We sell layout instruments and marking paint from a catalogue to surveyors and paving contractors, who still mark points by hand with a pole and a spray can.
We want a small self-driving rover that follows a site plan and sprays the marks on the pavement.

1. Volume: 100 a year.
2. It sprays points, dashes and lines within 20 mm of the plan, using satellite positioning with corrections.
3. It uses our 500 ml inverted cans: 66 mm across, 228 mm over the nozzle, 0.5 kg full. The valve opens when the nozzle is pressed straight in, with up to 40 N. The paint needs 75 to 115 mm from nozzle to ground. Three cans ride along.
4. Size: at most 800 mm long, 700 wide and 700 high, to share a van with other gear.
5. Mass: 17.4 kg with three full cans. One person lifts it.
6. It travels at 1 m/s, climbs and holds on 10 degrees, and passes over objects 50 mm high.
7. It runs eight hours on a charge, from a 25.2 V pack at a mean draw of 42 W.
8. An emergency stop on the machine halts it within 0.6 m from full speed on level ground, even if one switching contact has welded. It also stops when power fails.
9. It notices obstacles ahead and behind, and can be seen by drivers on site.
10. It works from -5 to 40 °C in full sun, showers, dust and paint mist.
11. Can and battery are changed without tools. A puncture is mended on site with hand tools, after which the marks return to within 2 mm without calibration.
12. We have a general metal and plastics workshop: machining, sheet work, welding and printing. Regular suppliers do casting, forging, moulding, extrusion, tube bending, gears, springs, coatings and circuit boards.

---

## What the marks and the site demand

I size for 20 kg, because my first sum of the pieces is about 18.5 kg without cans. That is over the brief's limit, and the check returns to it.

- **Slope:** 20 kg on 10 degrees pulls back with 34 N. With 6 N of rolling drag, each of two driven wheels of 158 mm radius needs 40 × 0.158 / 2 = 3.2 N m.
- **Bumps:** a driven wheel carries about 68 N standing. I take three times that, 200 N.
- **Accuracy:** the antennas stand about 0.6 m up, so a 2% crossfall alone shifts the position by 12 mm. Tilt has to be measured.

## Where wheels, nozzle and antennas go

| Choice | Taken | Alternative | Why it loses |
|---|---|---|---|
| Running gear | Two driven wheels in front, one trailing caster | Four wheels, skid-steered | With 0.4 m wheelbase and friction of 0.8, turning on the spot takes about 11 N m a side, and the scrubbing spoils the heading |
| Nozzle | Outside the right wheel, 55 mm behind the axle | Behind the caster, about 574 mm behind the axle | One degree of heading error moves the mark 10 mm across the line, against 1 mm (and 5.6 mm along it) |
| | | On the centre line | The caster rolls through the wet paint |
| Heading | Two antennas 520 mm apart | One antenna, heading from motion | No heading while it stands or turns on the spot |
| Reduction | 20:1 planetary gearbox and 2:1 spur pair | 40:1 gearbox in line with the wheel | The gearbox would see the full 11.5 N m peak against its 8 N m rating, and its shaft would carry the wheel |
| Body | Folded and welded sheet | Welded tube with skins | The tubes still need closing sheets all round |

The nozzle lies 335 mm from the midpoint between the antennas. A 3 mm error between them moves the mark by 3 × 335 / 520 = 1.9 mm. An inertial unit corrects the tilt.

The battery sits behind the drives, which helps to keep the centre of mass an estimated 139 mm behind the axle and 269 mm up. The caster then lifts at 8 N m of braking a wheel (20 × 9.81 × 139 / 269 × 0.158 / 2). The motor drivers therefore brake with 2 A at most. With the gears' friction, 3 A could reach about 8.7 N m; 2 A give 8.7 × 2 / 3 = 5.8 N m, part of which only slows rotors and wheels. At a stop the spring brakes add 4 N m or more, so the drivers let go as these fall in. A hard stop has to be tested.

## Drives that fit side by side

The motor gives 70 W at 3000 rpm, or 0.22 N m. Through 40:1 at 82% that is 7 N m at the wheel, twice what the slope needs. The wheel turns at 75 rpm, which is 1.24 m/s.

At the 11.5 N m peak, the spur teeth (module 1, 12 mm wide) carry 575 N. Their flanks then press on each other with 190 × 2.5 × √(575 × 1.5 / (20 × 12)) = 900 MPa, which calls for case-hardened steel. The gearbox sees about 5.9 N m.

The wheel's mid-plane lies 40.5 mm outside the middle of the outer bearing. At 200 N, the 12 mm axle seat just beyond that bearing sees 7.2 N m and 43 MPa. The 6002 bearing takes about 460 N, and up to 210 N more from the teeth at peak torque, against a static rating of 2.85 kN.

Each drive reaches 148 mm into a body 352 mm wide, so the two motor covers pass with 56 mm between them.

A spring-applied brake of 0.1 N m on each motor gives 4 N m at the wheel. Holding on 10 degrees needs 2.7.

## Pressing an upside-down nozzle

The nozzle must go straight up while the jet passes down. A forked rocker therefore lifts it by its shoulder, on both sides of the spout, and a bore in the can's seat keeps it plumb.

The fork works 28 mm from the rocker's pin, the return spring 26 mm and the servo's lever 42.7 mm. The load at the lever is (40 × 28 + 24 × 26) / 42.7 = 41 N. On a 14 mm crank that is 0.57 N m, or about 0.7 with friction, against the servo's 1 N m rated and 2.5 peak. When power fails, the spring has to drive rocker and servo back so that the valve shuts. Near rest it has only 16 × 26 / 42.7 × 0.014 = 0.14 N m to turn the servo's gears, which has to be tested.

A shock cord holds the can on its seat with 70 N, more than the valve's 40 N.

## Materials and processes at 100 a year

No press tools pay at this volume. The body is cut and folded sheet, and one plain mould serves the 200 motor covers.

| Pieces | Material | Process | What it asks of the shape |
|---|---|---|---|
| Frame hoop, side frames, drive shelf | Aluminium 5052-H32, 1.5 mm | Laser, brake, TIG weld, powder coat | Inside bend radius of one thickness |
| Side and front panels, deck, hatch | 5052-H32, 1.5 mm | Laser, powder coat | Flat; clinch nuts behind most screws |
| Floor pan 2 mm, drive brackets 3, wheel guards 2 and 3, sprayer plate 4 | 5052-H32 | Laser, brake, powder coat | Wider holes where bends lie between screw groups |
| Gear cases and covers, can seat and collar, mast caps | 6061-T6 | Milled | Related seats cut in one set-up |
| Wheel hubs | 6061-T6 | Turned, broached | Keyway right through |
| Axles; seal sleeves | Stainless 303; 420 | Turned, ground; sleeves hardened | Stepped diameters |
| Gears, pinions | 16MnCr5 | Hobbed, case-hardened | Bores ground afterwards |
| Motor covers | ASA | Injection moulded | 1 degree of draft, no undercut |
| Trigger lever, rocker | Acetal | Milled | Flat profiles |
| Masts; can tube | 6063-T6; 6061-T6 | Sawn from tube | Stock sections |
| Radomes | PA12 | Nylon powder printing | Bosses and hood in one piece |

Wheels, caster, motors, gearboxes, brakes, encoders, servo, battery, antennas, radars and the polycarbonate box are bought.

## Stopping with one welded contact

Two relays in series feed the drives and the servo, and the stop button drops both. It has two contacts in series itself, as a single one that welded would keep the relays closed. The button also cuts the brakes' own feed, so a coasting motor cannot hold the brakes off. A resistor for each driver takes what the motors generate once the relays are open.

The brakes push back with 2 × 4 / 0.158 = 51 N. Against 20 kg, plus about 7 kg for the inertia of rotors and wheels, that gives 1.9 m/s² and 0.41 m from 1.24 m/s.

## Water, heat and leads

Panels and deck are bedded on butyl sealant, and the box stands on foam. A fan draws filtered air in under one radome and out under the other.

Antenna cables run down inside the masts. Each motor's leads leave through a slit seal and rise through the shelf. The motor and supply plugs are of different series, so they cannot be swapped on a driver. The servo's lead runs outside the wheel guard to a plug on the side wall, so the guard comes off without opening the body.

## Building it and mending a puncture

1. Weld and coat the frame, then screw in the floor with caster and battery tray.
2. Build each drive on the bench and slide it in from the side with its bracket.
3. Fit motor drivers, side panels, wheels and guards.
4. Fit battery, hatch, deck and box, then masts and sprayer.
5. Fit the front panel and load the cans.

For a puncture, three guard screws are reached through holes in the guard's cheek; then a cap and one screw free the wheel. On the right, the working can and the servo's plug come off first. Two 5 mm pins, 145 mm apart in 5.2 mm openings, bring the right guard and its nozzle back. Their play lets the mark move about 0.4 mm either way, fore and aft.

## Check against the brief

- **Accuracy, 20 mm:** to be tested on a crossfall, and with dashes at 1 m/s. The trigger's 20 degrees take 50 ms at 400 degrees a second, in which the rover runs 50 mm; how much earlier the control must start it has to be worked out.
- **Cans:** met. One works and two ride on the guards. The nozzle stands 92 mm up, and 85 to 101 over its adjustment and stroke, within the 75 to 115 asked for.
- **Size:** met, 713 × 634 × 614 mm against 800 × 700 × 700.
- **Mass, 17.4 kg:** missed. The estimate is 20 kg with cans, mostly through frame and drives. These and the box must lose 2.6 kg; which pieces can get thinner has to be worked out against the 200 N bump.
- **One-person lift:** missed. The handle is rated at 500 N against 196 N, but sits 128 mm behind the balance point, so the nose hangs low. It must move forward to that point; the right guard and its spare can are in the way, so the place has to be worked out, and the lift then tested.
- **Speed and slope:** met by calculation, 1.24 m/s at 24 V and 1.09 at an empty pack's 21 V, against 1, and 7 N m against 3.2.
- **50 mm objects:** missed from a standstill when one lies in a wheel's path, met for what passes beside the wheels, with 63 mm under the caster's fork and 69 under the sprayer at its lowest setting. Climbing one that lies in a wheel's path is to be tested. From a standstill it fails: the caster, with 76 mm radius and 60 N on it, needs at least 60 × 71 / 26 = 164 N, as the pull itself presses it down, and the driven wheels pull at most 0.8 × 136 = 109 N. Is straddling enough for the buyer, or must the wheels grow, and length and mass with them?
- **Eight hours:** missed once the pack has aged or is cold. 353 Wh / 42 W = 8.4 h when new, but eight hours take 8 × 42 = 336 Wh, so a pack that has lost 5%, to age or to the cold at -5 °C, falls short. The draw is to be tested. Does the buyer accept that, or shall each group get a fifth cell, 353 × 5 / 4 = 441 Wh, for about 0.35 kg more? That would have to be saved as well, and pack and tray would grow by a row of cells, 19 mm.
- **Stop in 0.6 m:** 0.41 m plus the brakes' reaction; to be tested. A welded relay is covered, and so is a weld in the button, whose two contacts carry 0.4 A against a rating of 3 A. Their block ends 66 mm above the plugs under it. When power fails, the coils go dead and the springs clamp the brakes; a stop from full speed with the battery unplugged is to be tested.
- **Obstacles and visibility:** radars at both ends and an amber beacon; detection to be tested.
- **Weather and heat:** to be tested.
- **Tool-free changes:** met. The can has a cord; the battery has wing latches, a strap and a plug.
- **Marks after a puncture, 2 mm:** to be tested, above all sideways.

One trade-off remains: a motor cover comes off only with its drive out of the frame. The sprayer stands 108 mm outside the right tyre, where it can be knocked, and that stays open, as its fence covers only the nozzle. It needs a bar outside the can, which isn't in the model yet; the width leaves 66 mm for it, and its mass must be saved elsewhere.

## Lifting, mass, sprayer, bumps and battery still to settle

The model that follows does not yet have the changes asked for above. Those for lifting, mass and the sprayer hold up its release; wheels and battery wait for the buyer's answers.

design.py (build123d, millimetres) builds the pieces and their assembly, and ends with product, the parts list, where each made piece names the folder of its shop programs. Its other words: bodies: what moves as one, the first standing still; joins: how the copies of a body hold; joints: a tree, each at 0 in the pose drawn; holds_by: the pair that keeps a setting, or hand, or load; stops: copies that meet at the end of a range; couples: gears, screws, belts and cables; followers: pushed along until they touch; rolls: how it runs on the floor; springs: their two ends; cables: drawn only; order: each copy with the way it comes from, and how far; show: about six seconds of the product at work; along: threaded on before the wire is fixed; yearly: how many are made in a year; spec: the ratings, loads, sizes and flows of such a product; drives: what moves each axis; tools: tool points with their payload; unit: two parts of one bought reducer or screw. Part 1 of 5:

FILE: design.py
"""Three-wheeled pavement layout rover. x points to its right, y forward; the origin lies on the ground under the drive axle."""

import math

from build123d import *


LEFT, RIGHT = SIDES = (-1, 1)
CLEARANCE = {3: 3.4, 4: 4.5, 5: 5.5, 6: 6.6, 8: 9}  # screw: its hole
OVERSIZE = {4: 5.5, 5: 6.6}  # its hole where bends or welds lie between it and the next
CLINCH = {3: (4.2, 6.3, 1.5), 4: (5.4, 7.9, 2), 5: (6.4, 8.7, 2), 6: (8.7, 11, 4)}  # thread: shank, body, height
STANDOFF_D, STANDOFF_H = 4.2, 8
PILOT_D, PILOT_L, PILOT_SEAT_D, PILOT_HOLE, PILOT_SLOT = 5, 10, 5.5, 5.2, 2  # self-clinching pilot pin, and the hole or short slot that it locates
LEAD_IN, EDGE_BREAK = 0.5, 0.3
ON_FLOOR = (Align.CENTER, Align.CENTER, Align.MIN)

# Body
HALF_W, FRONT_Y, TOP_Z, RIM_Z = 176, 80, 405, 186
REAR_TOP_Y, REAR_SLOPE = -396, 20
FRONT_RIM_Z = 206
MID_Y = -155  # centre of the box and of the pair of masts
FRAME_T, PANEL_T, PAN_T = 1.5, 1.5, 2
PANEL_X, DECK_Z, FLOOR_Z = HALF_W + PANEL_T, TOP_Z + PANEL_T, RIM_Z + PAN_T
PANEL_BOTTOM_Z, PANEL_TOP_Z, PANEL_INSET = 209, 398, 6
SIDE_PANEL_HOLES = [(61, 385), (-141, 385), (-366, 385), (61, 267), (-281, 220), (-440, 220)]
FRONT_PANEL_HOLES = [(s * x, z) for s in SIDES for x, z in ((157, 386), (105, 386), (157, 267))] + [(0, 232)]
FRONT_TAB_Z = 218
DECK_HOLES = [(s * 160, y) for s in SIDES for y in (60, MID_Y, -376)]
RIM_HOLES = [(-177 - 54 * k, 198) for k in range(6)]
WINDOW_HALF_W, WINDOW_R = 140, 10  # openings in the frame behind the panels
FRONT_WINDOW_Z, TOP_WINDOW_Y, DECK_WINDOW = (252, 376), (-350, 40), (260, 270)
TONGUE_HALF_W = 72  # the frame's top reaches from each mast in under the box
DRIVER_ACCESS_D = 12  # in the front tongue, over the drivers' inner screws
SIDE_WINDOWS = [(-10, 45, 255, 385), (-128, -22, 338, 385), (-86, -22, 255, 298), (-350, -155, 354, 385), (-400, -160, 234, 322)]
SHELF_Z, RISER_Y = 225, -80  # the floor steps up over the drives
RISER_FOOT_Y, RISER_FOOT_HALF_W, RISER_RELIEF = -107, 168, 4  # the riser's foot lies on the pan
PAN_FLANGE_Z, PAN_TAB_Z, PAN_TAB_W, PAN_REAR_Y, PAN_FRONT_Y, PAN_PLAY = 207, 211, 160, -456, -83, 0.5

# Hatch: u across, v up the slope from the frame's top edge
HATCH_W, HATCH_V = 342, (-209, -3.5)
HATCH_GAP, GASKET_T, GASKET_W, GASKET_TOP_V = 2.5, 4, 10, -11
EAVE = 6  # the deck reaches over the hatch's top edge
OPENING_W, OPENING_V = 316, (-204, -22)
STIFFENER_T, STIFFENER_HALF_W, STIFFENER_WEB, STIFFENER_H, STIFFENER_V = 1.5, 150, 15, 11, (-191, -58)  # inside the hatch
LATCH_CHANNEL_V, LATCH_CHANNEL_H, LATCH_LIP_HALF_W, CAM_RAMP = (-56, -25), 13, 87, 2.2
HATCH_FACE = HATCH_GAP + PANEL_T
HINGE_U, HINGE_V, HINGE_W, HINGE_PITCH, HINGE_T, HINGE_RISE = 122, -211, 40, 25, 5, 5.5
HATCH_SWING = 177  # it hangs down against the caster's tyre
WING_U, WING_V, WING_THREAD, WING_FLATS, WING_BODY = 116, -40, 16, 14, 13
REAR_RIM_HOLES = [(s * 50, -217) for s in SIDES]

# Drive brackets
BRACKET_T, BRACKET_TOP_Z, BRACKET_BOTTOM_Z = 3, 242, 91
GUSSET_X, GUSSET_KNEE_Z, GUSSET_FOOT_X = 48, 211, 146
GUSSET_HOLES = [(56 + 25.5 * k, 232) for k in range(5)]
WEB_HOLES = [(y, 233) for y in (-55, 0, 55)]
REAR_GUSSET_TOP_Z, LEDGE_X, LEDGE_HOLES = 177, (78, 166), [(x, -97) for x in (88, 122, 156)]  # the rear gusset ends in a ledge under the pan

# Wheels
TYRE_R, TYRE_W, BEAD_R, TRACK = 158, 57, 101.5, 446
RIM_W, RIM_INSIDE_R, SPOKES, SPOKE_TURN, TREAD_BLOCKS = 38, 95, 3, 135, 44
WHEEL_SEAT, CASING = 9, 4.5  # from the tyre's mid-plane to the hub's flange; the tyre's wall
VALVE_D, VALVE_L, PLUG_BARB = 8, 30, 0.4

# Drive unit: z runs outward from the bracket's inner face, x from the axle to the motor
MODULE, GEAR_TEETH, PINION_TEETH, BACKLASH, GEARBOX_RATIO = 1, 40, 20, 0.05, 20
CENTRES, MOTOR_LEAN = MODULE * (GEAR_TEETH + PINION_TEETH) / 2, 37
CASE_R, POCKET_R, CASE_HOLE_R = 33, 22.5, 28
CASE_FACE, POCKET_FLOOR, FLANGE_TOP, FLANGE_FACE, PILOT_FACE = -7, -22, -25, -31, -33
CASE_HOLES = [(x + way * CASE_HOLE_R / 2, s * CASE_HOLE_R * math.sin(math.radians(60))) for x, way in ((0, -1), (CENTRES, 1)) for s in SIDES]
DOWEL_HOLES, DOWEL_D, DOWEL_L, DOWEL_DEPTH, DOWEL_PLAY = [(-CASE_HOLE_R, 0), (CENTRES + CASE_HOLE_R, 0)], 4, 12, 7, 0.03
CASE_TAP_DEPTH, CASE_DRILL_DEPTH = 13, 16
RECESS_D, RECESS_DEPTH = (48, 77), 3.5  # lightens the case's back, between gearbox and spigot
OUTER_BEARING, INNER_BEARING, PINION_BEARING = (15, 32, 9), (15, 24, 5), (10, 19, 5)  # 6002, 6802 and 6800
OUTER_BEARING_Z, PINION_BEARING_Z, BOSS_D, BOSS_H, SEAL, SEAL_Z, THROAT_D = 2, -7.5, 42, 18.5, (20, 28, 5), 12, 22
BEARING_RELIEF, BEARING_LAND, OUTER_LAND = 0.5, 2, 1.25  # a shoulder bears on the outer ring only
JOURNAL_FIT, SEAT_FIT, END_FLOAT = 0.005, 0.01, 0.2  # over size: the middle of k5 and of H7; the axle's play between the seats' shoulders
CASE_SEAT_D, COVER_SEAT_D, PINION_SEAT_D = (bearing[1] + SEAT_FIT for bearing in (INNER_BEARING, OUTER_BEARING, PINION_BEARING))
CASE_SEAT_Z, PINION_SEAT_Z = POCKET_FLOOR - INNER_BEARING[2] - END_FLOAT, PINION_BEARING_Z + PINION_BEARING[2] + END_FLOAT
SLEEVE_Z, SLEEVE_TIP_D, SLEEVE_TAPER = OUTER_BEARING_Z + OUTER_BEARING[2], 18, 30  # the seal's lead-in to DIN 3760
JOURNAL_END = SLEEVE_Z - END_FLOAT  # short of the bearing's face, so that the sleeve bears on the inner ring
BONDED, GRIPPED = 0.02, 0.04  # play of a seat with retaining compound; interference of knurled pins and of the battery's plug
GEAR_Z, GEAR_W, GEAR_BORE, PINION_W, PINION_BORE = -20, 12, 17, 13, 10
PINION_BOSS_D, PINION_BOSS_H = 12.5, PINION_BEARING_Z - GEAR_Z - GEAR_W  # the 6800's inner ring stops on it
COLLAR_D, HUB_SEAT_D, AXLE_END = 20, 12, 49
GEAR_KEY, HUB_KEY, PINION_KEY = (5, 10, 3), (4, 25, 2.5), (3, 10, 1.8)  # DIN 6885: width, length, depth in the shaft
GEAR_KEY_Z, HUB_KEY_Z, AXLE_TAP_DEPTH, AXLE_DRILL_DEPTH = -14.5, 34.5, 13, 16
HUB_Z, HUB_L, HUB_D, HUB_FLANGE_D, HUB_FLANGE_T, HUB_PCD = 20, 30, 24, 56, 6, 42
WHEEL_Z = TRACK / 2 - HALF_W
HUB_FACE, HUB_NOSE_D = WHEEL_Z - WHEEL_SEAT, HUB_D - 0.05
HUB_WASHER_D, HUB_WASHER_T, HUB_CAP_D = 20, 3, 32
SPRING_WASHER = (5.3, 11, 1.2)  # DIN 6796 M5 under the end screw, drawn flat
GEARBOX_D, GEARBOX_L, GEARBOX_PILOT_D, GEARBOX_PCD, GEARBOX_SHAFT_L = 42, 44, 25, 35, 30.5  # face of a 42 mm planetary gearbox
GEARBOX_SPOT_D, GEARBOX_SPOT_DEPTH = 7.5, 4.5
MOTOR_D, MOTOR_L, MOTOR_PILOT_D, MOTOR_SQUARE, MOTOR_FLANGE_T, MOTOR_SHAFT_D = 57, 42, 38.1, 47.14, 5, 8  # NEMA 23
MOTOR_TAIL_T, MOTOR_BEARINGS_Z, MOTOR_OUTLET = 5, (-8, -29), (8, 11, 8)
BRAKE_D, BRAKE_L, ENCODER_D, ENCODER_L, ENCODER_PITCH, ENCODER_EAR_T = 38, 14, 36, 10, 46, 2
COVER_R, COVER_L, COVER_WALL, COVER_END_R, DRAFT = 45, 117, 3, 14, 1
COVER_PILOT_R, FLANGE_R, EAR_R, EAR_D, EAR_T, EAR_STEP, EAR_BLEND = 41.7, 46.5, 53, 14, 4, 120, 5.5
LIMITER_D, LIMITER_HEAD = 6.5, (10, 1)  # a headed brass sleeve in each ear
O_RING, GROOVE_W, GROOVE_DEPTH = (87, 1.5), 2, 1.15

# Leads: each hole lets the plug through, and a slit seal shuts round the cable
CABLE_D = {"Drive": 4, "Coax": 3, "Signal": 4, "Supply": 6, "Battery": 3.3}
DRIVE_LEADS, LEAD_PITCH, LEAD_R = ("brake", "Hall sensors", "motor", "encoder"), 5.5, 31  # side by side along the motor
LEAD_SEAL, LEAD_SEAL_SQUEEZE, LEAD_SEAL_LIP, LEAD_BOSS_WALL, LEAD_BOSS_DRAFT = (14, 26, 10), 0.5, 1.5, 3, 3  # in a slot at the motor cover's mouth
GROMMET_HOLE, GROMMET_Y, GROMMET_ROOM = {"Drive": 28, "Coax": 10}, -60, 14
PORT_THREAD, GLAND_FLATS = {"Coax": 12, "Signal": 16, "Supply": 16, "Battery": 16}, {12: 15, 16: 20}  # M12 and M16 x 1.5
GLAND_PITCH, GLAND_L, GLAND_STUB = 1.5, 24, 8
BATTERY_CORES = [(s * 1.7, s * 1.7) for s in SIDES]

# Caster
CASTER_Y, TRAIL, CASTER_R, CASTER_W, CASTER_RIM_R = -412, 46, 76, 50, 47
CASTER_PLATE, CASTER_PITCH, FORK_W, FORK_T, CROWN_Z = (100, 85, 3), (80, 60), 70, 3, 171
CASTER_BEARING, CASTER_GRIP, CASTER_HUB_W, DOUBLER = (10, 26, 8), 0.01, 48, (120, 100, 4)  # 6000
DOUBLER_WINDOW = (58, 56)
CASTER_HOLES = [(a * CASTER_PITCH[0] / 2, b * CASTER_PITCH[1] / 2) for a in SIDES for b in SIDES]

# Wheel guards: w runs up the guard's slope from the foot of the axle's perpendicular
GUARD_X, GUARD_TOP_Z, GUARD_BOTTOM_Z, GUARD_FRONT_Y = 274, 331, 184, -20
GUARD_SLOPE, GUARD_REACH, GUARD_T, GUARD_LIP = 28, 167, {LEFT: 2, RIGHT: 3}, 27
GUARD_TOP_HOLES, GUARD_SLOPE_HOLE, GUARD_HOLE_IN = (-42, -70), 60, 16  # 4.5 and more beyond the tread; the lip below them bears on the panel
GUARD_ACCESS_D = 8  # a driver reaches the guard's screws through its cheek
GUARD_LIP_Y, GUARD_LIP_W = -80, (-20, 85)
GUARD_PIN_Y, GUARD_PIN_W = -28, -10  # two pilot pins locate the right guard, and with it the tool point
SERVO_LANE_W, SERVO_SOCKET_H, SERVO_SOCKET, SERVO_PLUG = -16, 7, (12, 9, 12), (10, 26)  # the servo's lead crosses the guard's back to an M8 socket in the side wall
M8_THREAD, M8_ENGAGED, M8_HOLE = 8, 6, 8.2  # IEC 61076-2-104
P_CLIP_R, P_CLIP_W, P_CLIP_T, P_CLIP_REACH, P_CLIP_X, P_CLIP_Z = 5, 9, 1.6, 10, 258, 195  # one on the guard's back, one on its cheek
SPARE_X, SPARE_W = 229, -56
MAGNET_D, MAGNET_T, MAGNET_W = 25, 8, (-35, 60)
CRADLE_T, CRADLE_TOP_W, CRADLE_FOOT, WING_W, WING_ANGLE, WING_L = 1.5, 76, 22, (-5, 42), 60, 34
CRADLE_BAR, CRADLE_BAR_W, CRADLE_PITCH = (72, 12), -42, 60

# Aerosol can, 66 mm with a 25.4 mm valve cup
CAN_D, CAN_BODY_R, CAN_BODY, CAN_VALVE, CAN_TIP, CAN_CAP, NOZZLE_D = 66, 32.6, 190, 206, 228, 50, 12
NOZZLE_BODY, SPOUT_D, VALVE_TRAVEL = (4, 14), 6, 3  # from the valve; it opens when the nozzle is pressed straight in

# Sprayer
SPRAY_X, SPRAY_Y, CAN_SHOULDER_Z = 320, -55, 130
SPRAY_PLATE_T, SPRAY_PLATE_Y, SPRAY_TOP_Z, SPRAY_FOOT_Z, SPRAY_FOOT_X = 4, (-92, -20), 292, 78, 350
SPRAY_FACE, FOOT_TOP_Z, FENCE_W, SPRAY_TAIL_Y, SPRAY_STEP_Z = GUARD_X + SPRAY_PLATE_T, SPRAY_FOOT_Z + SPRAY_PLATE_T, 44, -162, 95
SPRAY_HOLES, SPRAY_TRAVEL, RING_TRAVEL, JET_D = [(SPRAY_Y + s * 20, z) for s in SIDES for z in (243, 275)], 12, 2, 26
SPRAY_PINS = [(SPRAY_Y, z) for z in (195, 275)]  # pilot pins in the guard's cheek guide the plate up and down
TUBE_D, TUBE_WALL, TUBE_Z, TUBE_WINDOW, TUBE_WINDOWS_Z = 72, 2, (133, 214), (22, 15), (151, 173, 195)
RING_D, RING_LUG_W, RING_PITCH, TUBE_SOCKET, SOCKET_D = 80, 52, 40, 5, TUBE_D + 0.4
RING_TAP_DEPTH, RING_DRILL_DEPTH = 7.5, 9
SEAT_Z, SEAT_BORE, SKIRT_D, SKIRT_TOP_Z, COLLAR_TOP_Z, CAN_PLAY = 104, 61, 68, 124, 222, 0.6
SKIRT_GROOVE, SKIRT_GROOVES_Z = (3, 1.5), [107 + 5.5 * k for k in range(3)]  # width and depth
SEAT_FLOOR_T, NOZZLE_PLAY, NOZZLE_LEAD_IN, DRAIN_D, DRAIN_R, DRAINS = 5, 0.4, 2, 14, 21, 4
SEAT_SCREW_Z, COLLAR_SCREW_Z, MOUTH_D, MOUTH_ANGLE = 131, 215, 74, 30
CORD_D, CORD_PITCH, CORD_EAR_D, KNOT_D = 5, 88, 13, 10
ROCKER_Y, ROCKER_Z, ROCKER_W, ROCKER_PIN, ROCKER_PLAY = -83, 95, 18.5, (4, 27), 0.1
PIN_HEAD, PIN_PLAY, E_CLIP, E_CLIP_PLAY = (6, 1), 0.04, (3.2, 7, 0.6), 0.2  # DIN 6799 3.2: groove, outside, thickness
ROCKER_TAIL, ROCKER_TOP, ROCKER_HUB_R, ROCKER_CORNER, ROCKER_TOE, CROWN_R, ROCKER_FORK_W = 45, 9, 5, 2, (5, 12), 4, 8  # from its pin
CHANNEL, CHANNEL_T, CHANNEL_ENDS, SPRING_ARM, CHANNEL_FRONT_SCREW = (25, 20), 3, (-44, 13), 26, -4  # from the rocker's pin
SPRING_D, SPRING_WIRE, SPRING_COILS, SPRING_L, SPRING_FREE, SPRING_PLAY = 10, 1, 4.5, 15, 21, 0.6  # 16 N at rest, 24 N at full stroke
SERVO_Y, SERVO_Z = -139.5, 106.6  # the output shaft
SERVO, SERVO_OFFSET, SERVO_PITCH, SERVO_TAB, HORN_H, HORN_PITCH = (40, 20, 38), 10, (48, 10), (8.5, 2.5), 6, 14  # standard servo
MOUNT_W, MOUNT_ABOVE, MOUNT_T, MOUNT_PITCH, MOUNT_TAP_DEPTH, MOUNT_DRILL_DEPTH, SERVO_PLAY = 36, 39, 8, 26, 10, 12, 0.6
LEVER_T, CRANK_R, NOSE_D, TRIGGER_SWING = 6, 14, 10, 20
SERVO_X = SPRAY_X - LEVER_T / 2 - HORN_H  # lever, rocker and nozzle lie in one plane
MOUNT_BELOW, ROCKER_ARM, ROCKER_FLOOR = SERVO_Z - FOOT_TOP_Z, SPRAY_Y - ROCKER_Y, FOOT_TOP_Z + CHANNEL_T - ROCKER_Z
MOUTH_DEPTH = (MOUTH_D - CAN_D - CAN_PLAY) / 2 / math.tan(math.radians(MOUTH_ANGLE))
HEEL = Vector(ROCKER_TAIL - ROCKER_CORNER, ROCKER_HUB_R - ROCKER_CORNER)  # the centre of the corner that meets the channel's floor
ROCKER_SWING = math.degrees(math.asin((-ROCKER_FLOOR - ROCKER_CORNER) / HEEL.length) - math.atan2(HEEL.Y, HEEL.X))

# Masts and antennas
MAST, MAST_WALL, MAST_OFFSET, MAST_TOP_Z = (40, 20), 2, 221, 540
FOOT, FOOT_PITCH, COAX_HOLE = (80, 26, 6), 64, 10
CAP_W, CAP_T, CAP_BACK, ANTENNA_OUT, ANTENNA_D = 44, 10, 12, 39, 148
SPIGOT_L, SPIGOT_PLAY, MAST_SCREW_PITCH, MAST_SCREW_DROP = 16, 0.3, 23, 8
SPIGOT = [size - 2 * MAST_WALL - SPIGOT_PLAY for size in MAST]
STUD_D, STUD_PITCH, STUD_L, STUD_CHAMFER, STUD_SEAT_D, STUD_SINK = 15.875, 2.309, 17, 1.5, 16.2, 3  # 5/8-11 UNC
TNC_D, TNC_Z, TNC_ROOT = 11.1, 12, 26  # 7/16-28 UNEF
TNC_POCKET, ANTENNA_BAND = (40, 22), (34, 37)  # room for two fingers on the plug's nut; the seal between base and dome

# Electronics box: x as the rover's, y from MID_Y, z from its underside
BOX, BOX_WALL, BOX_R, BOX_RIM, BOX_RIM_H = (278, 336, 118), 3, 8, 4, 10
BOX_GAP, BOX_GASKET_T, BOX_GASKET_W, POD_GAP, POD_GASKET_T = 2, 3, 6, 2, 3  # foam, squeezed by a third
LID_H, LID_RIM_H, LID_PIN_X, LID_HINGE_Y, LID_SWING = 27, 6, 152, 133, 105
CLIP_X, CLIP_Y, CLIP_Z, CLIP_W, CLIP_TAIL, CLIP_SWING = -148, 138, 97, 20, 13, 58
LID_PIN, CLIP_PIN = (4, 50), (3, 26)
BOX_HOLES = [(a * 60, b * 148) for a in SIDES for b in SIDES]  # through the deck into the frame
BOX_SIDE_HOLES, BOX_EAR_W = [(a * 126, b * y) for a in SIDES for b in SIDES for y in (55, 135)], 16  # into ears of the deck, between the glands; they shut the gasket's long sides
BOX_BOSSES, BOSS_TOP = [(x, s * 148) for x in (-88, 120) for s in SIDES], 13
PORT_KINDS = {"rear coax": "Coax", "servo": "Signal", "bus": "Signal", "battery": "Battery", "right drive": "Supply", "left drive": "Supply", "front coax": "Coax"}
PORTS = {name: (-113, -114 + 38 * k) for k, name in enumerate(PORT_KINDS)}
POD, POD_TOP_DEPTH, POD_X, POD_Z, POD_WALL, POD_R = (90, 96, 34), 27, 60, 57, 2, 7
POD_FLANGE = (98, 100, 2)
POD_HOLES, POD_BOSS, POD_PILOT, POD_MOUTH = [(a * 34, b * 36) for a in SIDES for b in SIDES], (8, 13), (2.3, 11), (68, 6, 23)  # its mouth faces down: width, from and to
RADAR, RADAR_Y, RADAR_PITCH, RADAR_HOLE = (50, 30, 10), -24, 38, 15
FAN, FAN_BORE, FAN_PITCH, FILTER_T, MAT_T, AIR_HOLE, AIR_Y = (40, 20), 38, 32, 5, 3.5, 36, 20  # a 40 mm fan; its hole lies high under the pod
BEACON_AT, BEACON_D, BEACON_BANDS = (0, -107), 74, (24, 21, 12)
STOP_AT, STOP_THREAD, STOP_TRAVEL, SOCKET_AT, SOCKET_THREAD = (106, 135), 22, 4, (-105, 137), 6.35
STOP_BLOCK = (20, 46)  # the stop button's two contacts: diameter, and reach below the lid's face
POWER_BUTTON_Z, POWER_THREAD = 90, 19

# Boards and modules, and where their sockets lie on them
BOARD_T, BOARD_HOLE, BOARD_EDGE, BOARD_CORNER = 1.6, 3.2, 5, 3
PLATE_X, PLATE_L, PLATE_T = (-98, 130), 316, 1.5
PLATE_SIDE_H, PLATE_END_H, PLATE_RIB, PLATE_RIB_Y = 20, 12, (20, 8.5), 52  # its folded edges, and two channels under it
PLATE_WINDOWS = [(-8, 20, -140, -70), (42, 78, -140, -70), (98, 118, -134, -70), (16, 60, -34, 34), (84, 118, -34, 34), (22, 54, 70, 140), (78, 118, 70, 94)]
POWER_BOARD, POWER_AT = (80, 136), (-50, 68)
POWER_SOCKETS = {"battery": (-18, -60), "right drive": (-28, 12), "left drive": (-28, 42), "button": (8, -62), "stop": (21, -62), "control": (35, -4), "computer": (35, 44), "fan": (0, 62)}
CONTROL_BOARD, CONTROL_AT = (70, 90), (-55, -68)
CONTROL_SOCKETS = {"bus": (-29, 17), "servo": (-29, -17), "power": (11, 39), "front radar": (-11, 39), "rear radar": (-11, -39), "beacon": (11, -39), "receiver": (29, 22), "inertial": (29, 1), "computer": (29, -20)}
DRIVER_BOARD, DRIVER_X, THERMAL_PAD, THERMAL_PAD_AT = (90, 70), 85, (56, 14), (0, 14)
DRIVER_SOCKETS = {"supply": (-38, 4), "motor": (0, 28), "Hall sensors": (26.5, 28), "encoder": (0, -12), "brake": (-39, -11), "bus in": (-20, -29), "bus out": (20, -29), "resistor": (40, -22)}
RESISTOR, RESISTOR_PITCH, RESISTOR_EAR, RESISTOR_SPAN, RESISTOR_AT = (28, 14, 14), (18.3, 19.8), (8, 2), 50, (10, -56)  # 25 W, aluminium-clad, on the shelf behind each driver
COMPUTER_AT, COMPUTER, COMPUTER_HOLES = (70, -105), (85, 56), [(x, s * 24.5) for x in (-39, 19) for s in SIDES]
MODULES = {"Receiver": ((38, 0), (56, 76, 18)), "Inertial unit": ((99, 120), (30, 36, 14)), "Radio": ((38, 110), (44, 60, 14))}  # place and case; the inertial unit sits beside a boss
MODULE_EAR, MODULE_EAR_T, MODULE_PLUG_IN, MODULE_PLUG_H, SOCKET_H, BUS_END_W, BUS_END_L = 5, 2, 7, 4, 6, 8, 18

# Battery and handle
BATTERY, BATTERY_Y, BATTERY_PAD, BATTERY_WALL, CELLS_X, BOW = (170, 85, 75), -313, 4, 3, 12, (110, 12, 30, 7)  # bow: length, width, height, bar
BATTERY_SOCKET, CHARGE_SOCKET_Z, SOCKET_BOSS, PLUG_L, PLUG_IN = (-68, 60), 40, (22, 14, 16), 22, 8  # XT60, in the end bay and toward the hatch
TRAY_T, TRAY_H, TRAY_END_H, TRAY_PLAY, TRAY_HOLES = 1.5, 32, 48, (1.5, 1.8), [(a * 55, b * 28) for a in SIDES for b in SIDES]
TRAY_SIDE_W, TRAY_LOW_H, TRAY_FLOOR_WINDOW, TRAY_END_WINDOW, TRAY_WINDOW_Z = 60, 14, (84, 56), (40, 22), 26
STRAP_W, STRAP_T, STRAP_Z, STRAP_SEAM = 25, 1.5, 18, (40, 70)
HANDLE_Y, HANDLE_Z, HANDLE_OUT, HANDLE_W, HANDLE_DROP, HANDLE_BAR, HANDLE_T, HANDLE_GRIP = -267, 322, 10, 98, 62, 10, 4, (14, 56)
HANDLE_HOLES = [(HANDLE_Y + s * y, 339) for s in SIDES for y in (12, 36)]
BRACE, BRACE_T, BRACE_Z, BRACE_WINDOW_W, BRACE_WINDOWS_Z = (100, 16), 2, (214, 400), 60, ((200, 305), (356, 384))


def polar(r, degrees, centre=(0, 0)):
    return centre[0] + r * math.cos(math.radians(degrees)), centre[1] + r * math.sin(math.radians(degrees))


def at(x, y, z, way=(0, 0, 1), ahead=None):
    """A place whose z points along way and whose x points ahead."""
    return Location(Plane((x, y, z), x_dir=ahead, z_dir=way))


def on_side(s, x, y, z, out=1):
    return at(s * x, y, z, (s * out, 0, 0))


def on(place, points, z=0, flip=False):
    return [place * Pos(x, y, z) * Rot(180 * flip, 0, 0) for x, y in points]


def behind(places, grip):
    """Where the nuts of these screws sit."""
    return [p * Pos(0, 0, -grip) * Rot(180, 0, 0) for p in places]


def slope_y(z, inside=0):
    """y of the frame's sloping rear face, or of a plane that far inside it."""
    return REAR_TOP_Y - (TOP_Z - z) * math.tan(math.radians(REAR_SLOPE)) + inside / math.cos(math.radians(REAR_SLOPE))


def guard_yz(w, inside=0):
    """y and z of a point on the guard's sloping face, or that far inside it."""
    return polar(w, 90 - GUARD_SLOPE, polar(GUARD_REACH - inside, 180 - GUARD_SLOPE, (0, TYRE_R)))


def guard_w(z, inside=0):
    return (z - guard_yz(0, inside)[1]) / math.cos(math.radians(GUARD_SLOPE))


def board_holes(size):
    return [(a * (size[0] / 2 - BOARD_EDGE), b * (size[1] / 2 - BOARD_EDGE)) for a in SIDES for b in SIDES]


def shifted(points, by):
    return [(x + by[0], y + by[1]) for x, y in points]


REAR = at(0, REAR_TOP_Y, TOP_Z, (0, *polar(1, 180 - REAR_SLOPE)), (1, 0, 0))
GUARD = at(0, *guard_yz(0), (0, *polar(1, 180 - GUARD_SLOPE)), (1, 0, 0))
PAN_CORNERS = {s: Pos(s * (HALF_W - FRAME_T + RISER_FOOT_HALF_W) / 2, (PAN_FRONT_Y + RISER_Y) / 2, RIM_Z) for s in SIDES}
IN_BOX = Pos(0, MID_Y, DECK_Z + BOX_GAP)
ON_LID = IN_BOX * Pos(0, 0, BOX[2] + LID_H)
ON_PLATE = IN_BOX * Pos(0, 0, BOSS_TOP + PLATE_T)
DRIVE = {s: at(s * HALF_W, 0, TYRE_R, (s, 0, 0), (0, *polar(1, MOTOR_LEAN))) for s in SIDES}
AXLE = {s: DRIVE[s] * Rot(0, 0, -s * SPOKE_TURN) for s in SIDES}
GEARBOX = {s: DRIVE[s] * Pos(CENTRES, 0, PILOT_FACE) for s in SIDES}
MOTOR = {s: GEARBOX[s] * Pos(0, 0, -GEARBOX_L) for s in SIDES}
COVER = {s: DRIVE[s] * Pos(CENTRES, 0, FLANGE_FACE) for s in SIDES}
MASTS = {s: Pos(0, MID_Y + s * MAST_OFFSET, 0) * Rot(0, 0, 90 - 90 * s) for s in SIDES}
PODS = {s: at(s * POD_X, s * BOX[1] / 2, POD_Z, (0, s, 0), (-s, 0, 0)) for s in SIDES}  # in the box
SERVO_AT = at(SERVO_X, SERVO_Y, SERVO_Z, (1, 0, 0), (0, 0, -1))
CHANNEL_AT = at(SPRAY_X, ROCKER_Y, FOOT_TOP_Z, (0, 0, 1), (0, 1, 0))
EARS = [polar(EAR_R, EAR_STEP * k) for k in range(3)]
LEAD_PLACES = {name: (k - (len(DRIVE_LEADS) - 1) / 2) * LEAD_PITCH for k, name in enumerate(DRIVE_LEADS)}
GEARBOX_HOLES = [polar(GEARBOX_PCD / 2, 45 + 90 * k) for k in range(4)]
MOTOR_HOLES = [(a * MOTOR_SQUARE / 2, b * MOTOR_SQUARE / 2) for a in SIDES for b in SIDES]
ENCODER_HOLES = [(0, s * ENCODER_PITCH / 2) for s in SIDES]
HUB_HOLES = [polar(HUB_PCD / 2, 360 / SPOKES * k) for k in range(SPOKES)]
SERVO_HOLES = [(-SERVO_OFFSET + a * SERVO_PITCH[0] / 2, b * SERVO_PITCH[1] / 2) for a in SIDES for b in SIDES]
HORN_HOLES = [(s * HORN_PITCH / 2, 0) for s in SIDES]
MAST_CENTRES = [(0, MID_Y + s * MAST_OFFSET) for s in SIDES]
FOOT_HOLES = [(a * FOOT_PITCH / 2, y) for _, y in MAST_CENTRES for a in SIDES]
GUARD_HOLES = [(y, GUARD_TOP_Z - GUARD_HOLE_IN) for y in GUARD_TOP_HOLES] + [guard_yz(GUARD_SLOPE_HOLE, GUARD_HOLE_IN)]
GUARD_PINS, SERVO_SOCKET_AT = [(GUARD_PIN_Y, GUARD_TOP_Z - GUARD_HOLE_IN), guard_yz(GUARD_PIN_W, GUARD_HOLE_IN)], guard_yz(SERVO_LANE_W, -SERVO_SOCKET_H)
SERVO_LEAD = (SERVO_AT * Pos(-SERVO_OFFSET - SERVO[0] / 2, 0, 6 - SERVO[2])).position
P_CLIPS = [GUARD * Pos(P_CLIP_X, SERVO_LANE_W) * Rot(0, 0, -90), at(GUARD_X, SERVO_Y, P_CLIP_Z, (1, 0, 0), (0, 1, 0))]
P_CLIP_HOLES = [place * Pos(P_CLIP_REACH, 0) for place in P_CLIPS]
FAN_HOLES, RADAR_HOLES = [(a * FAN_PITCH / 2, b * FAN_PITCH / 2) for a in SIDES for b in SIDES], [(s * RADAR_PITCH / 2, 0) for s in SIDES]
HINGE_HOLES = {leaf: [(s * HINGE_U + a * HINGE_PITCH / 2, HINGE_V + way * HINGE_PITCH / 2) for s in SIDES for a in SIDES] for leaf, way in (("frame", -1), ("hatch", 1))}
RING_HOLES = {z: [(SPRAY_Y + s * RING_PITCH / 2, z) for s in SIDES] for z in (SEAT_SCREW_Z, COLLAR_SCREW_Z)}
MOUNT_HOLES = [(SERVO_X - sum(SERVO_TAB) - MOUNT_T / 2, SERVO_Y + s * MOUNT_PITCH / 2) for s in SIDES]
CHANNEL_HOLES = [(-SPRING_ARM, 0), (CHANNEL_FRONT_SCREW, 0)]
DRAIN_HOLES = [polar(DRAIN_R, 360 / DRAINS * (k + 0.5)) for k in range(DRAINS)]
CORD_HOLES = [(0, s * CORD_PITCH / 2) for s in SIDES]
CRADLE_HOLES = [(s * CRADLE_PITCH / 2, CRADLE_BAR_W) for s in SIDES]
RISER_HOLES = {s: [(s * x, y) for x, y in LEDGE_HOLES] for s in SIDES}
DRIVE_GROMMETS = [(s * (HALF_W + FLANGE_FACE - LEAD_SEAL[2] / 2), GROMMET_Y) for s in SIDES]
DRIVER_HOLES = [p for s in SIDES for p in shifted(board_holes(DRIVER_BOARD), (s * DRIVER_X, 0))]
RESISTORS = {s: Pos(s * DRIVER_X + RESISTOR_AT[0], RESISTOR_AT[1], SHELF_Z) for s in SIDES}
RESISTOR_HOLES = [(s * RESISTOR_PITCH[0] / 2, s * RESISTOR_PITCH[1] / 2) for s in SIDES]
DRIVER_ACCESS = [(x, y) for x, y in DRIVER_HOLES if abs(x) < TONGUE_HALF_W and y > 0]
PLATE_STANDOFFS = shifted(board_holes(POWER_BOARD), POWER_AT) + shifted(board_holes(CONTROL_BOARD), CONTROL_AT)
COMPUTER_STANDOFFS = shifted(COMPUTER_HOLES, COMPUTER_AT)
MODULE_HOLES = [(x + s * (size[0] / 2 + MODULE_EAR), y) for (x, y), size in MODULES.values() for s in SIDES]


# ---------------------------------------------------------------- sketches

def outline(points, radius=0, plane=Plane.XY):
    """A polygon, with all its corners rounded."""
    with BuildSketch(plane) as sketch:
        with BuildLine():
            Polyline(*points, close=True)
        make_face()
        if radius:
            fillet(sketch.vertices(), radius)
    return sketch.sketch


def oblong(x0, x1, y0, y1, radius=0, plane=Plane.XY):
    return outline([(x0, y0), (x1, y0), (x1, y1), (x0, y1)], radius, plane)


def section(*points):
    """Half section (radius, z) of a round piece."""
    return outline(points, plane=Plane.XZ)


def bent(points, thickness, plane, radius=None):
    """Section of a bent sheet: one face follows the points, the metal lies to their left, and the inside radius is one thickness."""
    radius, near = radius or thickness, [Vector(*p) for p in points]
    normals = [Vector(0, 0, 1).cross(b - a).normalized() for a, b in zip(near, near[1:])]
    pairs = list(zip(normals[:1] + normals, normals + normals[-1:]))
    far = [p + (a + b) * (thickness / (1 + a.dot(b))) for p, (a, b) in zip(near, pairs)]
    with BuildSketch(plane) as sketch:
        with BuildLine():
            Polyline(*near, *far[::-1], close=True)
        make_face()
        for p, q, (a, b) in list(zip(near, far, pairs))[1:-1]:
            outer, inner = (p, q) if a.cross(b).Z > 0 else (q, p)
            fillet(sketch.vertices().sort_by_distance(inner)[0], radius)
            fillet(sketch.vertices().sort_by_distance(outer)[0], radius + thickness)
    return sketch.sketch


def gear_teeth(teeth):
    """Involute teeth of 20 degrees, one of them on +x."""
    pitch, pressure = MODULE * teeth / 2, math.radians(20)
    base, tip, root = pitch * math.cos(pressure), pitch + MODULE, pitch - 1.25 * MODULE
    involute = lambda a: math.tan(a) - a
    half = lambda r: math.degrees((math.pi * MODULE / 2 - BACKLASH) / (2 * pitch) + involute(pressure) - involute(math.acos(min(base / r, 1))))
    foot = max(base, root + 0.3 * MODULE)
    with BuildSketch() as tooth:
        with BuildLine():
            Polyline(polar(foot, -half(foot)), polar(root - 1, -half(foot)), polar(root - 1, half(foot)), polar(foot, half(foot)))
            for s in SIDES:
                ThreePointArc(*[polar(r, s * half(r)) for r in (foot, pitch, tip)])
            ThreePointArc(*[polar(tip, s * half(tip)) for s in (-1, 0, 1)])
        make_face()
    with BuildSketch() as sketch:
        Circle(root)
        with PolarLocations(0, teeth):
            add(tooth.sketch)
    return sketch.sketch


def keyway_reach(bore, key):
    """From the axis to the floor of a hub's keyway."""
    return bore / 2 - key[2] + key[0] + 0.3


def keyway(bore, key, plane=Plane.XY):
    return oblong(0, keyway_reach(bore, key), -key[0] / 2, key[0] / 2, plane=plane)


def stadium(radius, z=0):
    """Round the axle and the motor's axis."""
    with BuildSketch(Plane.XY.offset(z)) as sketch:
        with Locations((CENTRES / 2, 0)):
            SlotCenterToCenter(CENTRES, 2 * radius)
    return sketch.sketch


def eared_flange(z, x=0):
    """The joint between gear case and motor cover, round an axis at x; it takes in the case's end at the origin."""
    with BuildSketch(Plane.XY.offset(z)) as sketch:
        Circle(CASE_R)
        with Locations((x, 0)):
            Circle(FLANGE_R)
            with PolarLocations(EAR_R - EAR_D / 2, len(EARS)):
                SlotCenterToCenter(EAR_D, EAR_D)
        offset(amount=EAR_BLEND)
        offset(amount=-EAR_BLEND)
    return sketch.sketch


def box_ears(points, turn=0):
    """A round ear at each of the box's screws, which reaches out to the side; turned by 90 degrees, to the end."""
    with BuildSketch() as sketch:
        for x, y in points:
            SlotCenterPoint(polar(math.copysign(BOX_EAR_W / 2, y if turn else x), turn, (x, y)), (x, y), BOX_EAR_W)
    return sketch.sketch


def ring_outline(z):
    """A ring round the working can, with a lug that reaches the sprayer plate."""
    with BuildSketch(Plane.XY.offset(z)) as sketch:
        Circle(RING_D / 2)
        Rectangle(SPRAY_X - SPRAY_FACE, RING_LUG_W, align=(Align.MAX, Align.CENTER))
        fillet([v for v in sketch.vertices() if SPRAY_FACE - SPRAY_X + 1 < v.X < 0], 10)
    return sketch.sketch


# ---------------------------------------------------------------- frame and panels

def make_frame_hoop():
    """Front, top and sloping rear of the frame, folded from one sheet."""
    with BuildPart() as hoop:
        extrude(bent([(FRONT_Y, FRONT_RIM_Z), (FRONT_Y, TOP_Z), (REAR_TOP_Y, TOP_Z), (slope_y(RIM_Z), RIM_Z)], FRAME_T, Plane.YZ), HALF_W, both=True)
        front, through = Plane.XZ.offset(-FRONT_Y), dict(amount=FRAME_T, both=True, mode=Mode.SUBTRACT)
        extrude(oblong(-WINDOW_HALF_W, WINDOW_HALF_W, *FRONT_WINDOW_Z, WINDOW_R, front), **through)
        with BuildSketch(Plane.XY.offset(TOP_Z)) as window:
            add(oblong(-WINDOW_HALF_W, WINDOW_HALF_W, *TOP_WINDOW_Y))
            for s, end in zip(SIDES, TOP_WINDOW_Y):
                add(oblong(-TONGUE_HALF_W, TONGUE_HALF_W, MID_Y + s * DECK_WINDOW[1] / 2, end), mode=Mode.SUBTRACT)
            fillet(window.vertices(), WINDOW_R)
        extrude(**through)
        extrude(oblong(-OPENING_W / 2, OPENING_W / 2, *OPENING_V, WINDOW_R, Plane(REAR)), **through)
        for s in SIDES:  # room for the drive bracket's bend
            extrude(oblong(s * (HALF_W - BRACKET_T), s * HALF_W, FRONT_RIM_Z, BRACKET_TOP_Z + 1, plane=front), **through)
        for places, d in ((on(front.location, FRONT_PANEL_HOLES), CLINCH[6][0]),
                          (on(front.location, [(s * x, z) for s in SIDES for x, z in GUSSET_HOLES]), CLINCH[5][0]),
                          (on(Pos(0, 0, TOP_Z), DECK_HOLES + FOOT_HOLES + shifted(BOX_HOLES, (0, MID_Y))), CLINCH[5][0]),
                          (on(Pos(0, 0, TOP_Z), MAST_CENTRES), GROMMET_ROOM), (on(Pos(0, 0, TOP_Z), DRIVER_ACCESS), DRIVER_ACCESS_D),
                          (on(REAR, HINGE_HOLES["frame"]), CLINCH[4][0]),
                          (on(REAR, REAR_RIM_HOLES), OVERSIZE[4])):
            with Locations(*places):
                Hole(d / 2, FRAME_T)
    return hoop.part


def make_side_frame():
    """Welded into the hoop; the same on both sides. Its x is the rover's y, its y the height."""
    front, top, step = FRONT_Y - FRAME_T, TOP_Z - FRAME_T, SHELF_Z - FRAME_T
    with BuildPart() as frame:
        with BuildSketch() as sketch:
            add(outline([(slope_y(RIM_Z, FRAME_T), RIM_Z), (RISER_Y, RIM_Z), (RISER_Y, step), (front - 2, step), (front - 2, BRACKET_TOP_Z), (front, BRACKET_TOP_Z + 2), (front, top), (slope_y(top, FRAME_T), top)]))
            fillet(sketch.vertices().group_by(Axis.Y)[-1], FRAME_T)
            for window in SIDE_WINDOWS:
                add(oblong(*window, WINDOW_R), mode=Mode.SUBTRACT)
            for points, d in ((SIDE_PANEL_HOLES, CLINCH[6][0]), (WEB_HOLES + GUARD_HOLES, CLINCH[5][0]), (HANDLE_HOLES + RIM_HOLES, OVERSIZE[4]), (GUARD_PINS, PILOT_SEAT_D), ([SERVO_SOCKET_AT], M8_HOLE)):
                with Locations(*points):
                    Circle(d / 2, mode=Mode.SUBTRACT)
        extrude(amount=FRAME_T)
    return frame.part


def make_handle_brace():
    """A channel welded upright inside the right frame; it leads the handle's moment to the deck and the floor. Its x lies across, its y is the height"""
    half, flange = BRACE[0] / 2, BRACE[1]
    with BuildPart() as brace:
        extrude(bent([(-half, flange), (-half, 0), (half, 0), (half, flange)], BRACE_T, Plane.XZ.offset(-BRACE_Z[0])), BRACE_Z[1] - BRACE_Z[0], dir=(0, 1, 0))
        for window in BRACE_WINDOWS_Z:
            extrude(oblong(-BRACE_WINDOW_W / 2, BRACE_WINDOW_W / 2, *window, WINDOW_R), BRACE_T, both=True, mode=Mode.SUBTRACT)
        with Locations(*shifted(HANDLE_HOLES, (-HANDLE_Y, 0))):
            Hole(CLINCH[4][0] / 2, BRACE_T)
    return brace.part


def make_drive_shelf():
    """The floor over the drives, its riser, and a foot for the pan; it carries and cools the motor drivers and their braking resistors"""
    back, half = RISER_Y - FRAME_T, HALF_W - FRAME_T
    with BuildPart() as shelf:
        extrude(bent([(FRONT_Y - FRAME_T, SHELF_Z), (back, SHELF_Z), (back, FLOOR_Z + FRAME_T), (RISER_FOOT_Y, FLOOR_Z + FRAME_T)], FRAME_T, Plane.YZ), half, both=True)
        for s in SIDES:  # room for the pan's sides
            extrude(oblong(s * RISER_FOOT_HALF_W, s * half, RISER_FOOT_Y, RISER_Y, plane=Plane.XY.offset(FLOOR_Z)), RISER_RELIEF, both=True, mode=Mode.SUBTRACT)
        for places, d in ((on(Pos(0, 0, SHELF_Z), DRIVER_HOLES), STANDOFF_D), (on(Pos(0, 0, SHELF_Z), DRIVE_GROMMETS), GROMMET_HOLE["Drive"]),
                          (on(Pos(0, 0, FLOOR_Z), RISER_HOLES[LEFT] + RISER_HOLES[RIGHT]), CLINCH[5][0]), ([p for s in SIDES for p in on(RESISTORS[s], RESISTOR_HOLES)], CLINCH[3][0])):
            with Locations(*places):
                Hole(d / 2, FRAME_T)
    return shelf.part

def make_floor_pan():
    """The low rear floor, screwed into the frame's rim, with its front edge screwed under the riser's foot; it carries battery and caster, and the reliefs beside its rear tab drain the body."""
    side, tail = HALF_W - FRAME_T - PAN_PLAY, slope_y(FLOOR_Z, FRAME_T + PAN_PLAY)
    with BuildPart() as pan:
        extrude(bent([(-side, PAN_FLANGE_Z), (-side, RIM_Z), (side, RIM_Z), (side, PAN_FLANGE_Z)], PAN_T, Plane.XZ.offset(-PAN_REAR_Y)), PAN_FRONT_Y - PAN_REAR_Y, dir=(0, 1, 0))
        extrude(oblong(-side + 3 * PAN_T, side - 3 * PAN_T, tail, PAN_REAR_Y, plane=Plane.XY.offset(RIM_Z)), PAN_T, dir=(0, 0, 1))
        extrude(oblong(-side, side, tail, PAN_REAR_Y - PAN_T, plane=Plane.XY.offset(RIM_Z)), PAN_T, dir=(0, 0, 1))
        extrude(oblong(-PAN_TAB_W / 2 - 3, PAN_TAB_W / 2 + 3, tail - 1, tail + 7, plane=Plane.XY.offset(RIM_Z)), PAN_T, both=True, mode=Mode.SUBTRACT)
        extrude(bent([(slope_y(PAN_TAB_Z, FRAME_T), PAN_TAB_Z), (slope_y(RIM_Z, FRAME_T), RIM_Z), (PAN_REAR_Y, RIM_Z)], PAN_T, Plane.YZ), PAN_TAB_W / 2, both=True)
        for places, d in (([on_side(s, side, y, z) for s in SIDES for y, z in RIM_HOLES] + on(REAR, REAR_RIM_HOLES, -FRAME_T) + on(Pos(0, BATTERY_Y, RIM_Z), TRAY_HOLES), CLINCH[4][0]),
                          (on(Pos(0, 0, RIM_Z), RISER_HOLES[LEFT] + RISER_HOLES[RIGHT]), OVERSIZE[5]),
                          (on(Pos(0, CASTER_Y, RIM_Z), CASTER_HOLES), CLEARANCE[8])):
            with Locations(*places):
                Hole(d / 2, PAN_T)
    return pan.part


def make_caster_doubler():
    """Spreads the caster's load over the pan"""
    with BuildPart() as doubler:
        with BuildSketch():
            RectangleRounded(*DOUBLER[:2], 20)
            RectangleRounded(*DOUBLER_WINDOW, WINDOW_R, mode=Mode.SUBTRACT)
            with Locations(*CASTER_HOLES):
                Circle(CLEARANCE[8] / 2, mode=Mode.SUBTRACT)
        extrude(amount=DOUBLER[2])
    return doubler.part


def make_side_panel(s):
    """Its x is the rover's y, its y the height; the right one carries the handle."""
    front, notch, inset = FRONT_Y - PANEL_INSET, RISER_Y - 4, PANEL_INSET + 2
    with BuildPart() as panel:
        with BuildSketch():
            add(outline([(slope_y(PANEL_BOTTOM_Z, inset), PANEL_BOTTOM_Z), (notch, PANEL_BOTTOM_Z), (notch, BRACKET_TOP_Z + 2), (front, BRACKET_TOP_Z + 2), (front, PANEL_TOP_Z), (slope_y(PANEL_TOP_Z, inset), PANEL_TOP_Z)], 2))
            for points, d in ((SIDE_PANEL_HOLES, CLEARANCE[6]), (GUARD_HOLES, OVERSIZE[5])) + ((HANDLE_HOLES, CLEARANCE[4]), (GUARD_PINS, OVERSIZE[5]), ([SERVO_SOCKET_AT], CLEARANCE[8])) * (s == RIGHT):
                with Locations(*points):
                    Circle(d / 2, mode=Mode.SUBTRACT)
        extrude(amount=PANEL_T)
    return panel.part


def make_front_panel():
    half, tab, low = HALF_W - PANEL_INSET, GUSSET_X - 1, BRACKET_TOP_Z + 1
    right = [(tab, FRONT_TAB_Z), (tab, low), (half, low), (half, PANEL_TOP_Z)]
    with BuildPart() as panel:
        with BuildSketch():
            add(outline(right + [(-x, z) for x, z in right[::-1]], 1.5))
            with Locations(*FRONT_PANEL_HOLES):
                Circle(CLEARANCE[6] / 2, mode=Mode.SUBTRACT)
        extrude(amount=PANEL_T)
    return panel.part


def make_deck():
    with BuildPart() as deck:
        with BuildSketch():
            add(oblong(-HALF_W + 2, HALF_W - 2, REAR_TOP_Y - EAVE, FRONT_Y - 1, 3))
            with Locations((0, MID_Y)):
                RectangleRounded(*DECK_WINDOW, WINDOW_R, mode=Mode.SUBTRACT)
                add(box_ears(BOX_SIDE_HOLES))
            for points, d in ((DECK_HOLES + FOOT_HOLES + shifted(BOX_HOLES, (0, MID_Y)), CLEARANCE[5]), (shifted(BOX_SIDE_HOLES, (0, MID_Y)), CLINCH[5][0]), (MAST_CENTRES, GROMMET_HOLE["Coax"])):
                with Locations(*points):
                    Circle(d / 2, mode=Mode.SUBTRACT)
        extrude(amount=PANEL_T)
    return deck.part


def make_hatch():
    with BuildPart() as hatch:
        with BuildSketch() as sketch:
            add(oblong(-HATCH_W / 2, HATCH_W / 2, *HATCH_V, 2))
            with Locations(*HINGE_HOLES["hatch"]):
                Circle(CLINCH[4][0] / 2, mode=Mode.SUBTRACT)
        extrude(amount=PANEL_T)
        with BuildSketch():  # the 16.3 x 14.2 cut-out of a small quarter-turn latch
            with Locations(*[(s * WING_U, WING_V) for s in SIDES]):
                Circle(WING_THREAD / 2 + 0.15)
                Rectangle(WING_FLATS + 0.2, 2 * WING_THREAD, mode=Mode.INTERSECT)
        extrude(amount=PANEL_T, mode=Mode.SUBTRACT)
    return hatch.part


def make_latch_channel():
    """Spot-welded across the hatch, it takes the latches' pull to the whole top edge; its upper lip ends clear of the cams. The hatch lies at z = 0"""
    (low, top), half = LATCH_CHANNEL_V, STIFFENER_HALF_W
    with BuildPart() as channel:
        extrude(bent([(top, -LATCH_CHANNEL_H), (top, 0), (low, 0), (low, -LATCH_CHANNEL_H)], STIFFENER_T, Plane.YZ), half, both=True)
        for s in SIDES:
            extrude(oblong(s * LATCH_LIP_HALF_W, s * half, top - 2 * STIFFENER_T - 1, top), LATCH_CHANNEL_H, both=True, mode=Mode.SUBTRACT)
        with Locations(*[(s * WING_U, WING_V) for s in SIDES]):
            Hole(WING_THREAD / 2 + 0.5)
    return channel.part


def make_hatch_stiffener():
    """An angle along the hatch's sides and foot, spot-welded on. The hatch lies at z = 0"""
    (low, top), half, relief = STIFFENER_V, STIFFENER_HALF_W, 3 * STIFFENER_T
    with BuildPart() as stiffener:
        extrude(bent([(half, -STIFFENER_H), (half, 0), (-half, 0), (-half, -STIFFENER_H)], STIFFENER_T, Plane.XZ.offset(-low - relief)), top - low - relief, dir=(0, 1, 0))
        extrude(bent([(top, 0), (low, 0), (low, -STIFFENER_H)], STIFFENER_T, Plane.YZ), half - relief, both=True)
        extrude(oblong(STIFFENER_WEB - half, half - STIFFENER_WEB, low + STIFFENER_WEB, top + 2 * WINDOW_R, WINDOW_R), STIFFENER_T, both=True, mode=Mode.SUBTRACT)
    return stiffener.part


def make_hatch_gasket():
    """Soft self-adhesive foam (35 kPa at most for a quarter's squeeze) round the opening, at its free thickness; the hatch squeezes it by 37% at latches and hinges, and by 26% or more between them"""
    half = HATCH_W / 2 - 1
    with BuildPart() as gasket:
        extrude(oblong(-half, half, HATCH_V[0], GASKET_TOP_V, 3), GASKET_T)
        extrude(oblong(-half + GASKET_W, half - GASKET_W, OPENING_V[0], GASKET_TOP_V - GASKET_W, WINDOW_R), GASKET_T, mode=Mode.SUBTRACT)
    return gasket.part


def make_hinge_shim():
    """Brings the hinge's lower leaf level with the hatch"""
    with BuildPart() as shim:
        extrude(oblong(-HINGE_W / 2, HINGE_W / 2, -HINGE_W / 2, -4, 2), HATCH_FACE)
        with Locations(*[(s * HINGE_PITCH / 2, -HINGE_PITCH / 2) for s in SIDES]):
            Hole(CLEARANCE[4] / 2)
    return shim.part


def make_drive_bracket(s):
    """A web that carries the gear case, with a gusset folded in at each end; the rear one's ledge is screwed to the floor from below."""
    web, front = HALF_W + BRACKET_T, FRONT_Y + BRACKET_T
    with BuildPart() as bracket:
        extrude(bent([(GUSSET_X, RISER_Y), (web, RISER_Y), (web, front), (GUSSET_X, front)], BRACKET_T, Plane.XY.offset(BRACKET_BOTTOM_Z)), BRACKET_TOP_Z - BRACKET_BOTTOM_Z, dir=(0, 0, 1))
        extrude(outline([(GUSSET_X, BRACKET_BOTTOM_Z), (GUSSET_FOOT_X, BRACKET_BOTTOM_Z), (GUSSET_X, GUSSET_KNEE_Z)], plane=Plane.XZ), front, both=True, mode=Mode.SUBTRACT)
        extrude(oblong(RISER_Y - 10, RISER_Y + 10, REAR_GUSSET_TOP_Z, BRACKET_TOP_Z + 10, 3, Plane.YZ), web, both=True, mode=Mode.SUBTRACT)
        ledge = [(RISER_FOOT_Y, RIM_Z - BRACKET_T), (RISER_Y, RIM_Z - BRACKET_T), (RISER_Y, REAR_GUSSET_TOP_Z)]
        extrude(bent(ledge, BRACKET_T, Plane.YZ.offset(LEDGE_X[0])), LEDGE_X[1] - LEDGE_X[0], dir=(1, 0, 0))
        for places, d in (([at(x, FRONT_Y, z, (0, 1, 0)) for x, z in GUSSET_HOLES] + [on_side(RIGHT, web, y, z) for y, z in WEB_HOLES] + on(Pos(0, 0, RIM_Z), LEDGE_HOLES), OVERSIZE[5]),
                          (on(DRIVE[RIGHT], CASE_HOLES), CLEARANCE[5]),
                          ([DRIVE[RIGHT]], BOSS_D + 0.5)):
            with Locations(*places):
                Hole(d / 2, BRACKET_T)
        if s == LEFT:
            mirror(about=Plane.YZ, mode=Mode.REPLACE)
    return bracket.part


def make_wheel_guard(s):
    """A cheek with a top and a sloping back folded over the tyre; the right one carries the sprayer, and is thicker."""
    thick, bend = GUARD_T[s], 2 * GUARD_T[s]
    corner_w, bottom_w = guard_w(GUARD_TOP_Z - bend, bend), guard_w(GUARD_BOTTOM_Z, bend)
    corner_y, stub = guard_yz(corner_w, bend)[0], PANEL_X + bend + 2
    with BuildPart() as guard:
        cheek = [(GUARD_FRONT_Y, GUARD_BOTTOM_Z), (GUARD_FRONT_Y, GUARD_TOP_Z - bend), guard_yz(corner_w, bend), guard_yz(bottom_w, bend)]
        extrude(outline(cheek, plane=Plane.YZ.offset(GUARD_X)), thick, dir=(-1, 0, 0))
        fillet(guard.edges().filter_by(Axis.X).sort_by_distance((GUARD_X, *cheek[0]))[0], 8)
        across_top = lambda y: Plane((0, y, GUARD_TOP_Z), (1, 0, 0), (0, -1, 0))
        across_back = lambda w: Plane(GUARD * Pos(0, w, 0) * Rot(90, 0, 0))
        plain = [(GUARD_X, -bend - 1), (GUARD_X, 0), (stub, 0)]
        lip = [(stub, 0), (PANEL_X, 0), (PANEL_X, -GUARD_LIP)]
        for points, plane, length in ((plain, across_top(GUARD_FRONT_Y), GUARD_FRONT_Y - corner_y - 1), (lip, across_top(GUARD_FRONT_Y), GUARD_FRONT_Y - GUARD_LIP_Y),
                                      (plain, across_back(corner_w - 1), corner_w - bottom_w - 1), (lip, across_back(GUARD_LIP_W[1]), GUARD_LIP_W[1] - GUARD_LIP_W[0])):
            extrude(bent(points, thick, plane), length, dir=plane.z_dir)
        with Locations(*[on_side(RIGHT, PANEL_X, y, z) for y, z in GUARD_HOLES]):
            Hole(OVERSIZE[5] / 2, thick)
        with Locations(*[on_side(RIGHT, GUARD_X, y, z) for y, z in GUARD_HOLES]):
            Hole(GUARD_ACCESS_D / 2, thick)
        with Locations(*on(GUARD * Pos(SPARE_X, 0), [(0, w) for w in MAGNET_W] + CRADLE_HOLES)):
            Hole(CLINCH[4][0] / 2, thick)
        if s == RIGHT:
            for places, d in (([on_side(RIGHT, GUARD_X, *p) for p in SPRAY_HOLES], CLINCH[5][0]), ([on_side(RIGHT, GUARD_X, *p) for p in SPRAY_PINS], PILOT_SEAT_D), (P_CLIP_HOLES, CLINCH[4][0])):
                with Locations(*places):
                    Hole(d / 2, thick)
            with BuildSketch(Plane.YZ.offset(GUARD_X)):  # room for the heads of the collar's screws
                with Locations(*RING_HOLES[COLLAR_SCREW_Z]):
                    SlotCenterToCenter(SPRAY_TRAVEL + RING_TRAVEL, 9, rotation=90)
            extrude(amount=-thick, mode=Mode.SUBTRACT)
            with BuildSketch(Plane.YZ.offset(PANEL_X)):  # the datum: a hole on the upper pin, and on the lower one a slot that points to it
                (y0, z0), (y1, z1) = GUARD_PINS
                with Locations((y0, z0)):
                    Circle(PILOT_HOLE / 2)
                with Locations((y1, z1)):
                    SlotCenterToCenter(PILOT_SLOT, PILOT_HOLE, rotation=math.degrees(math.atan2(z0 - z1, y0 - y1)))
            extrude(amount=thick, mode=Mode.SUBTRACT)
        else:
            mirror(about=Plane.YZ, mode=Mode.REPLACE)
    return guard.part
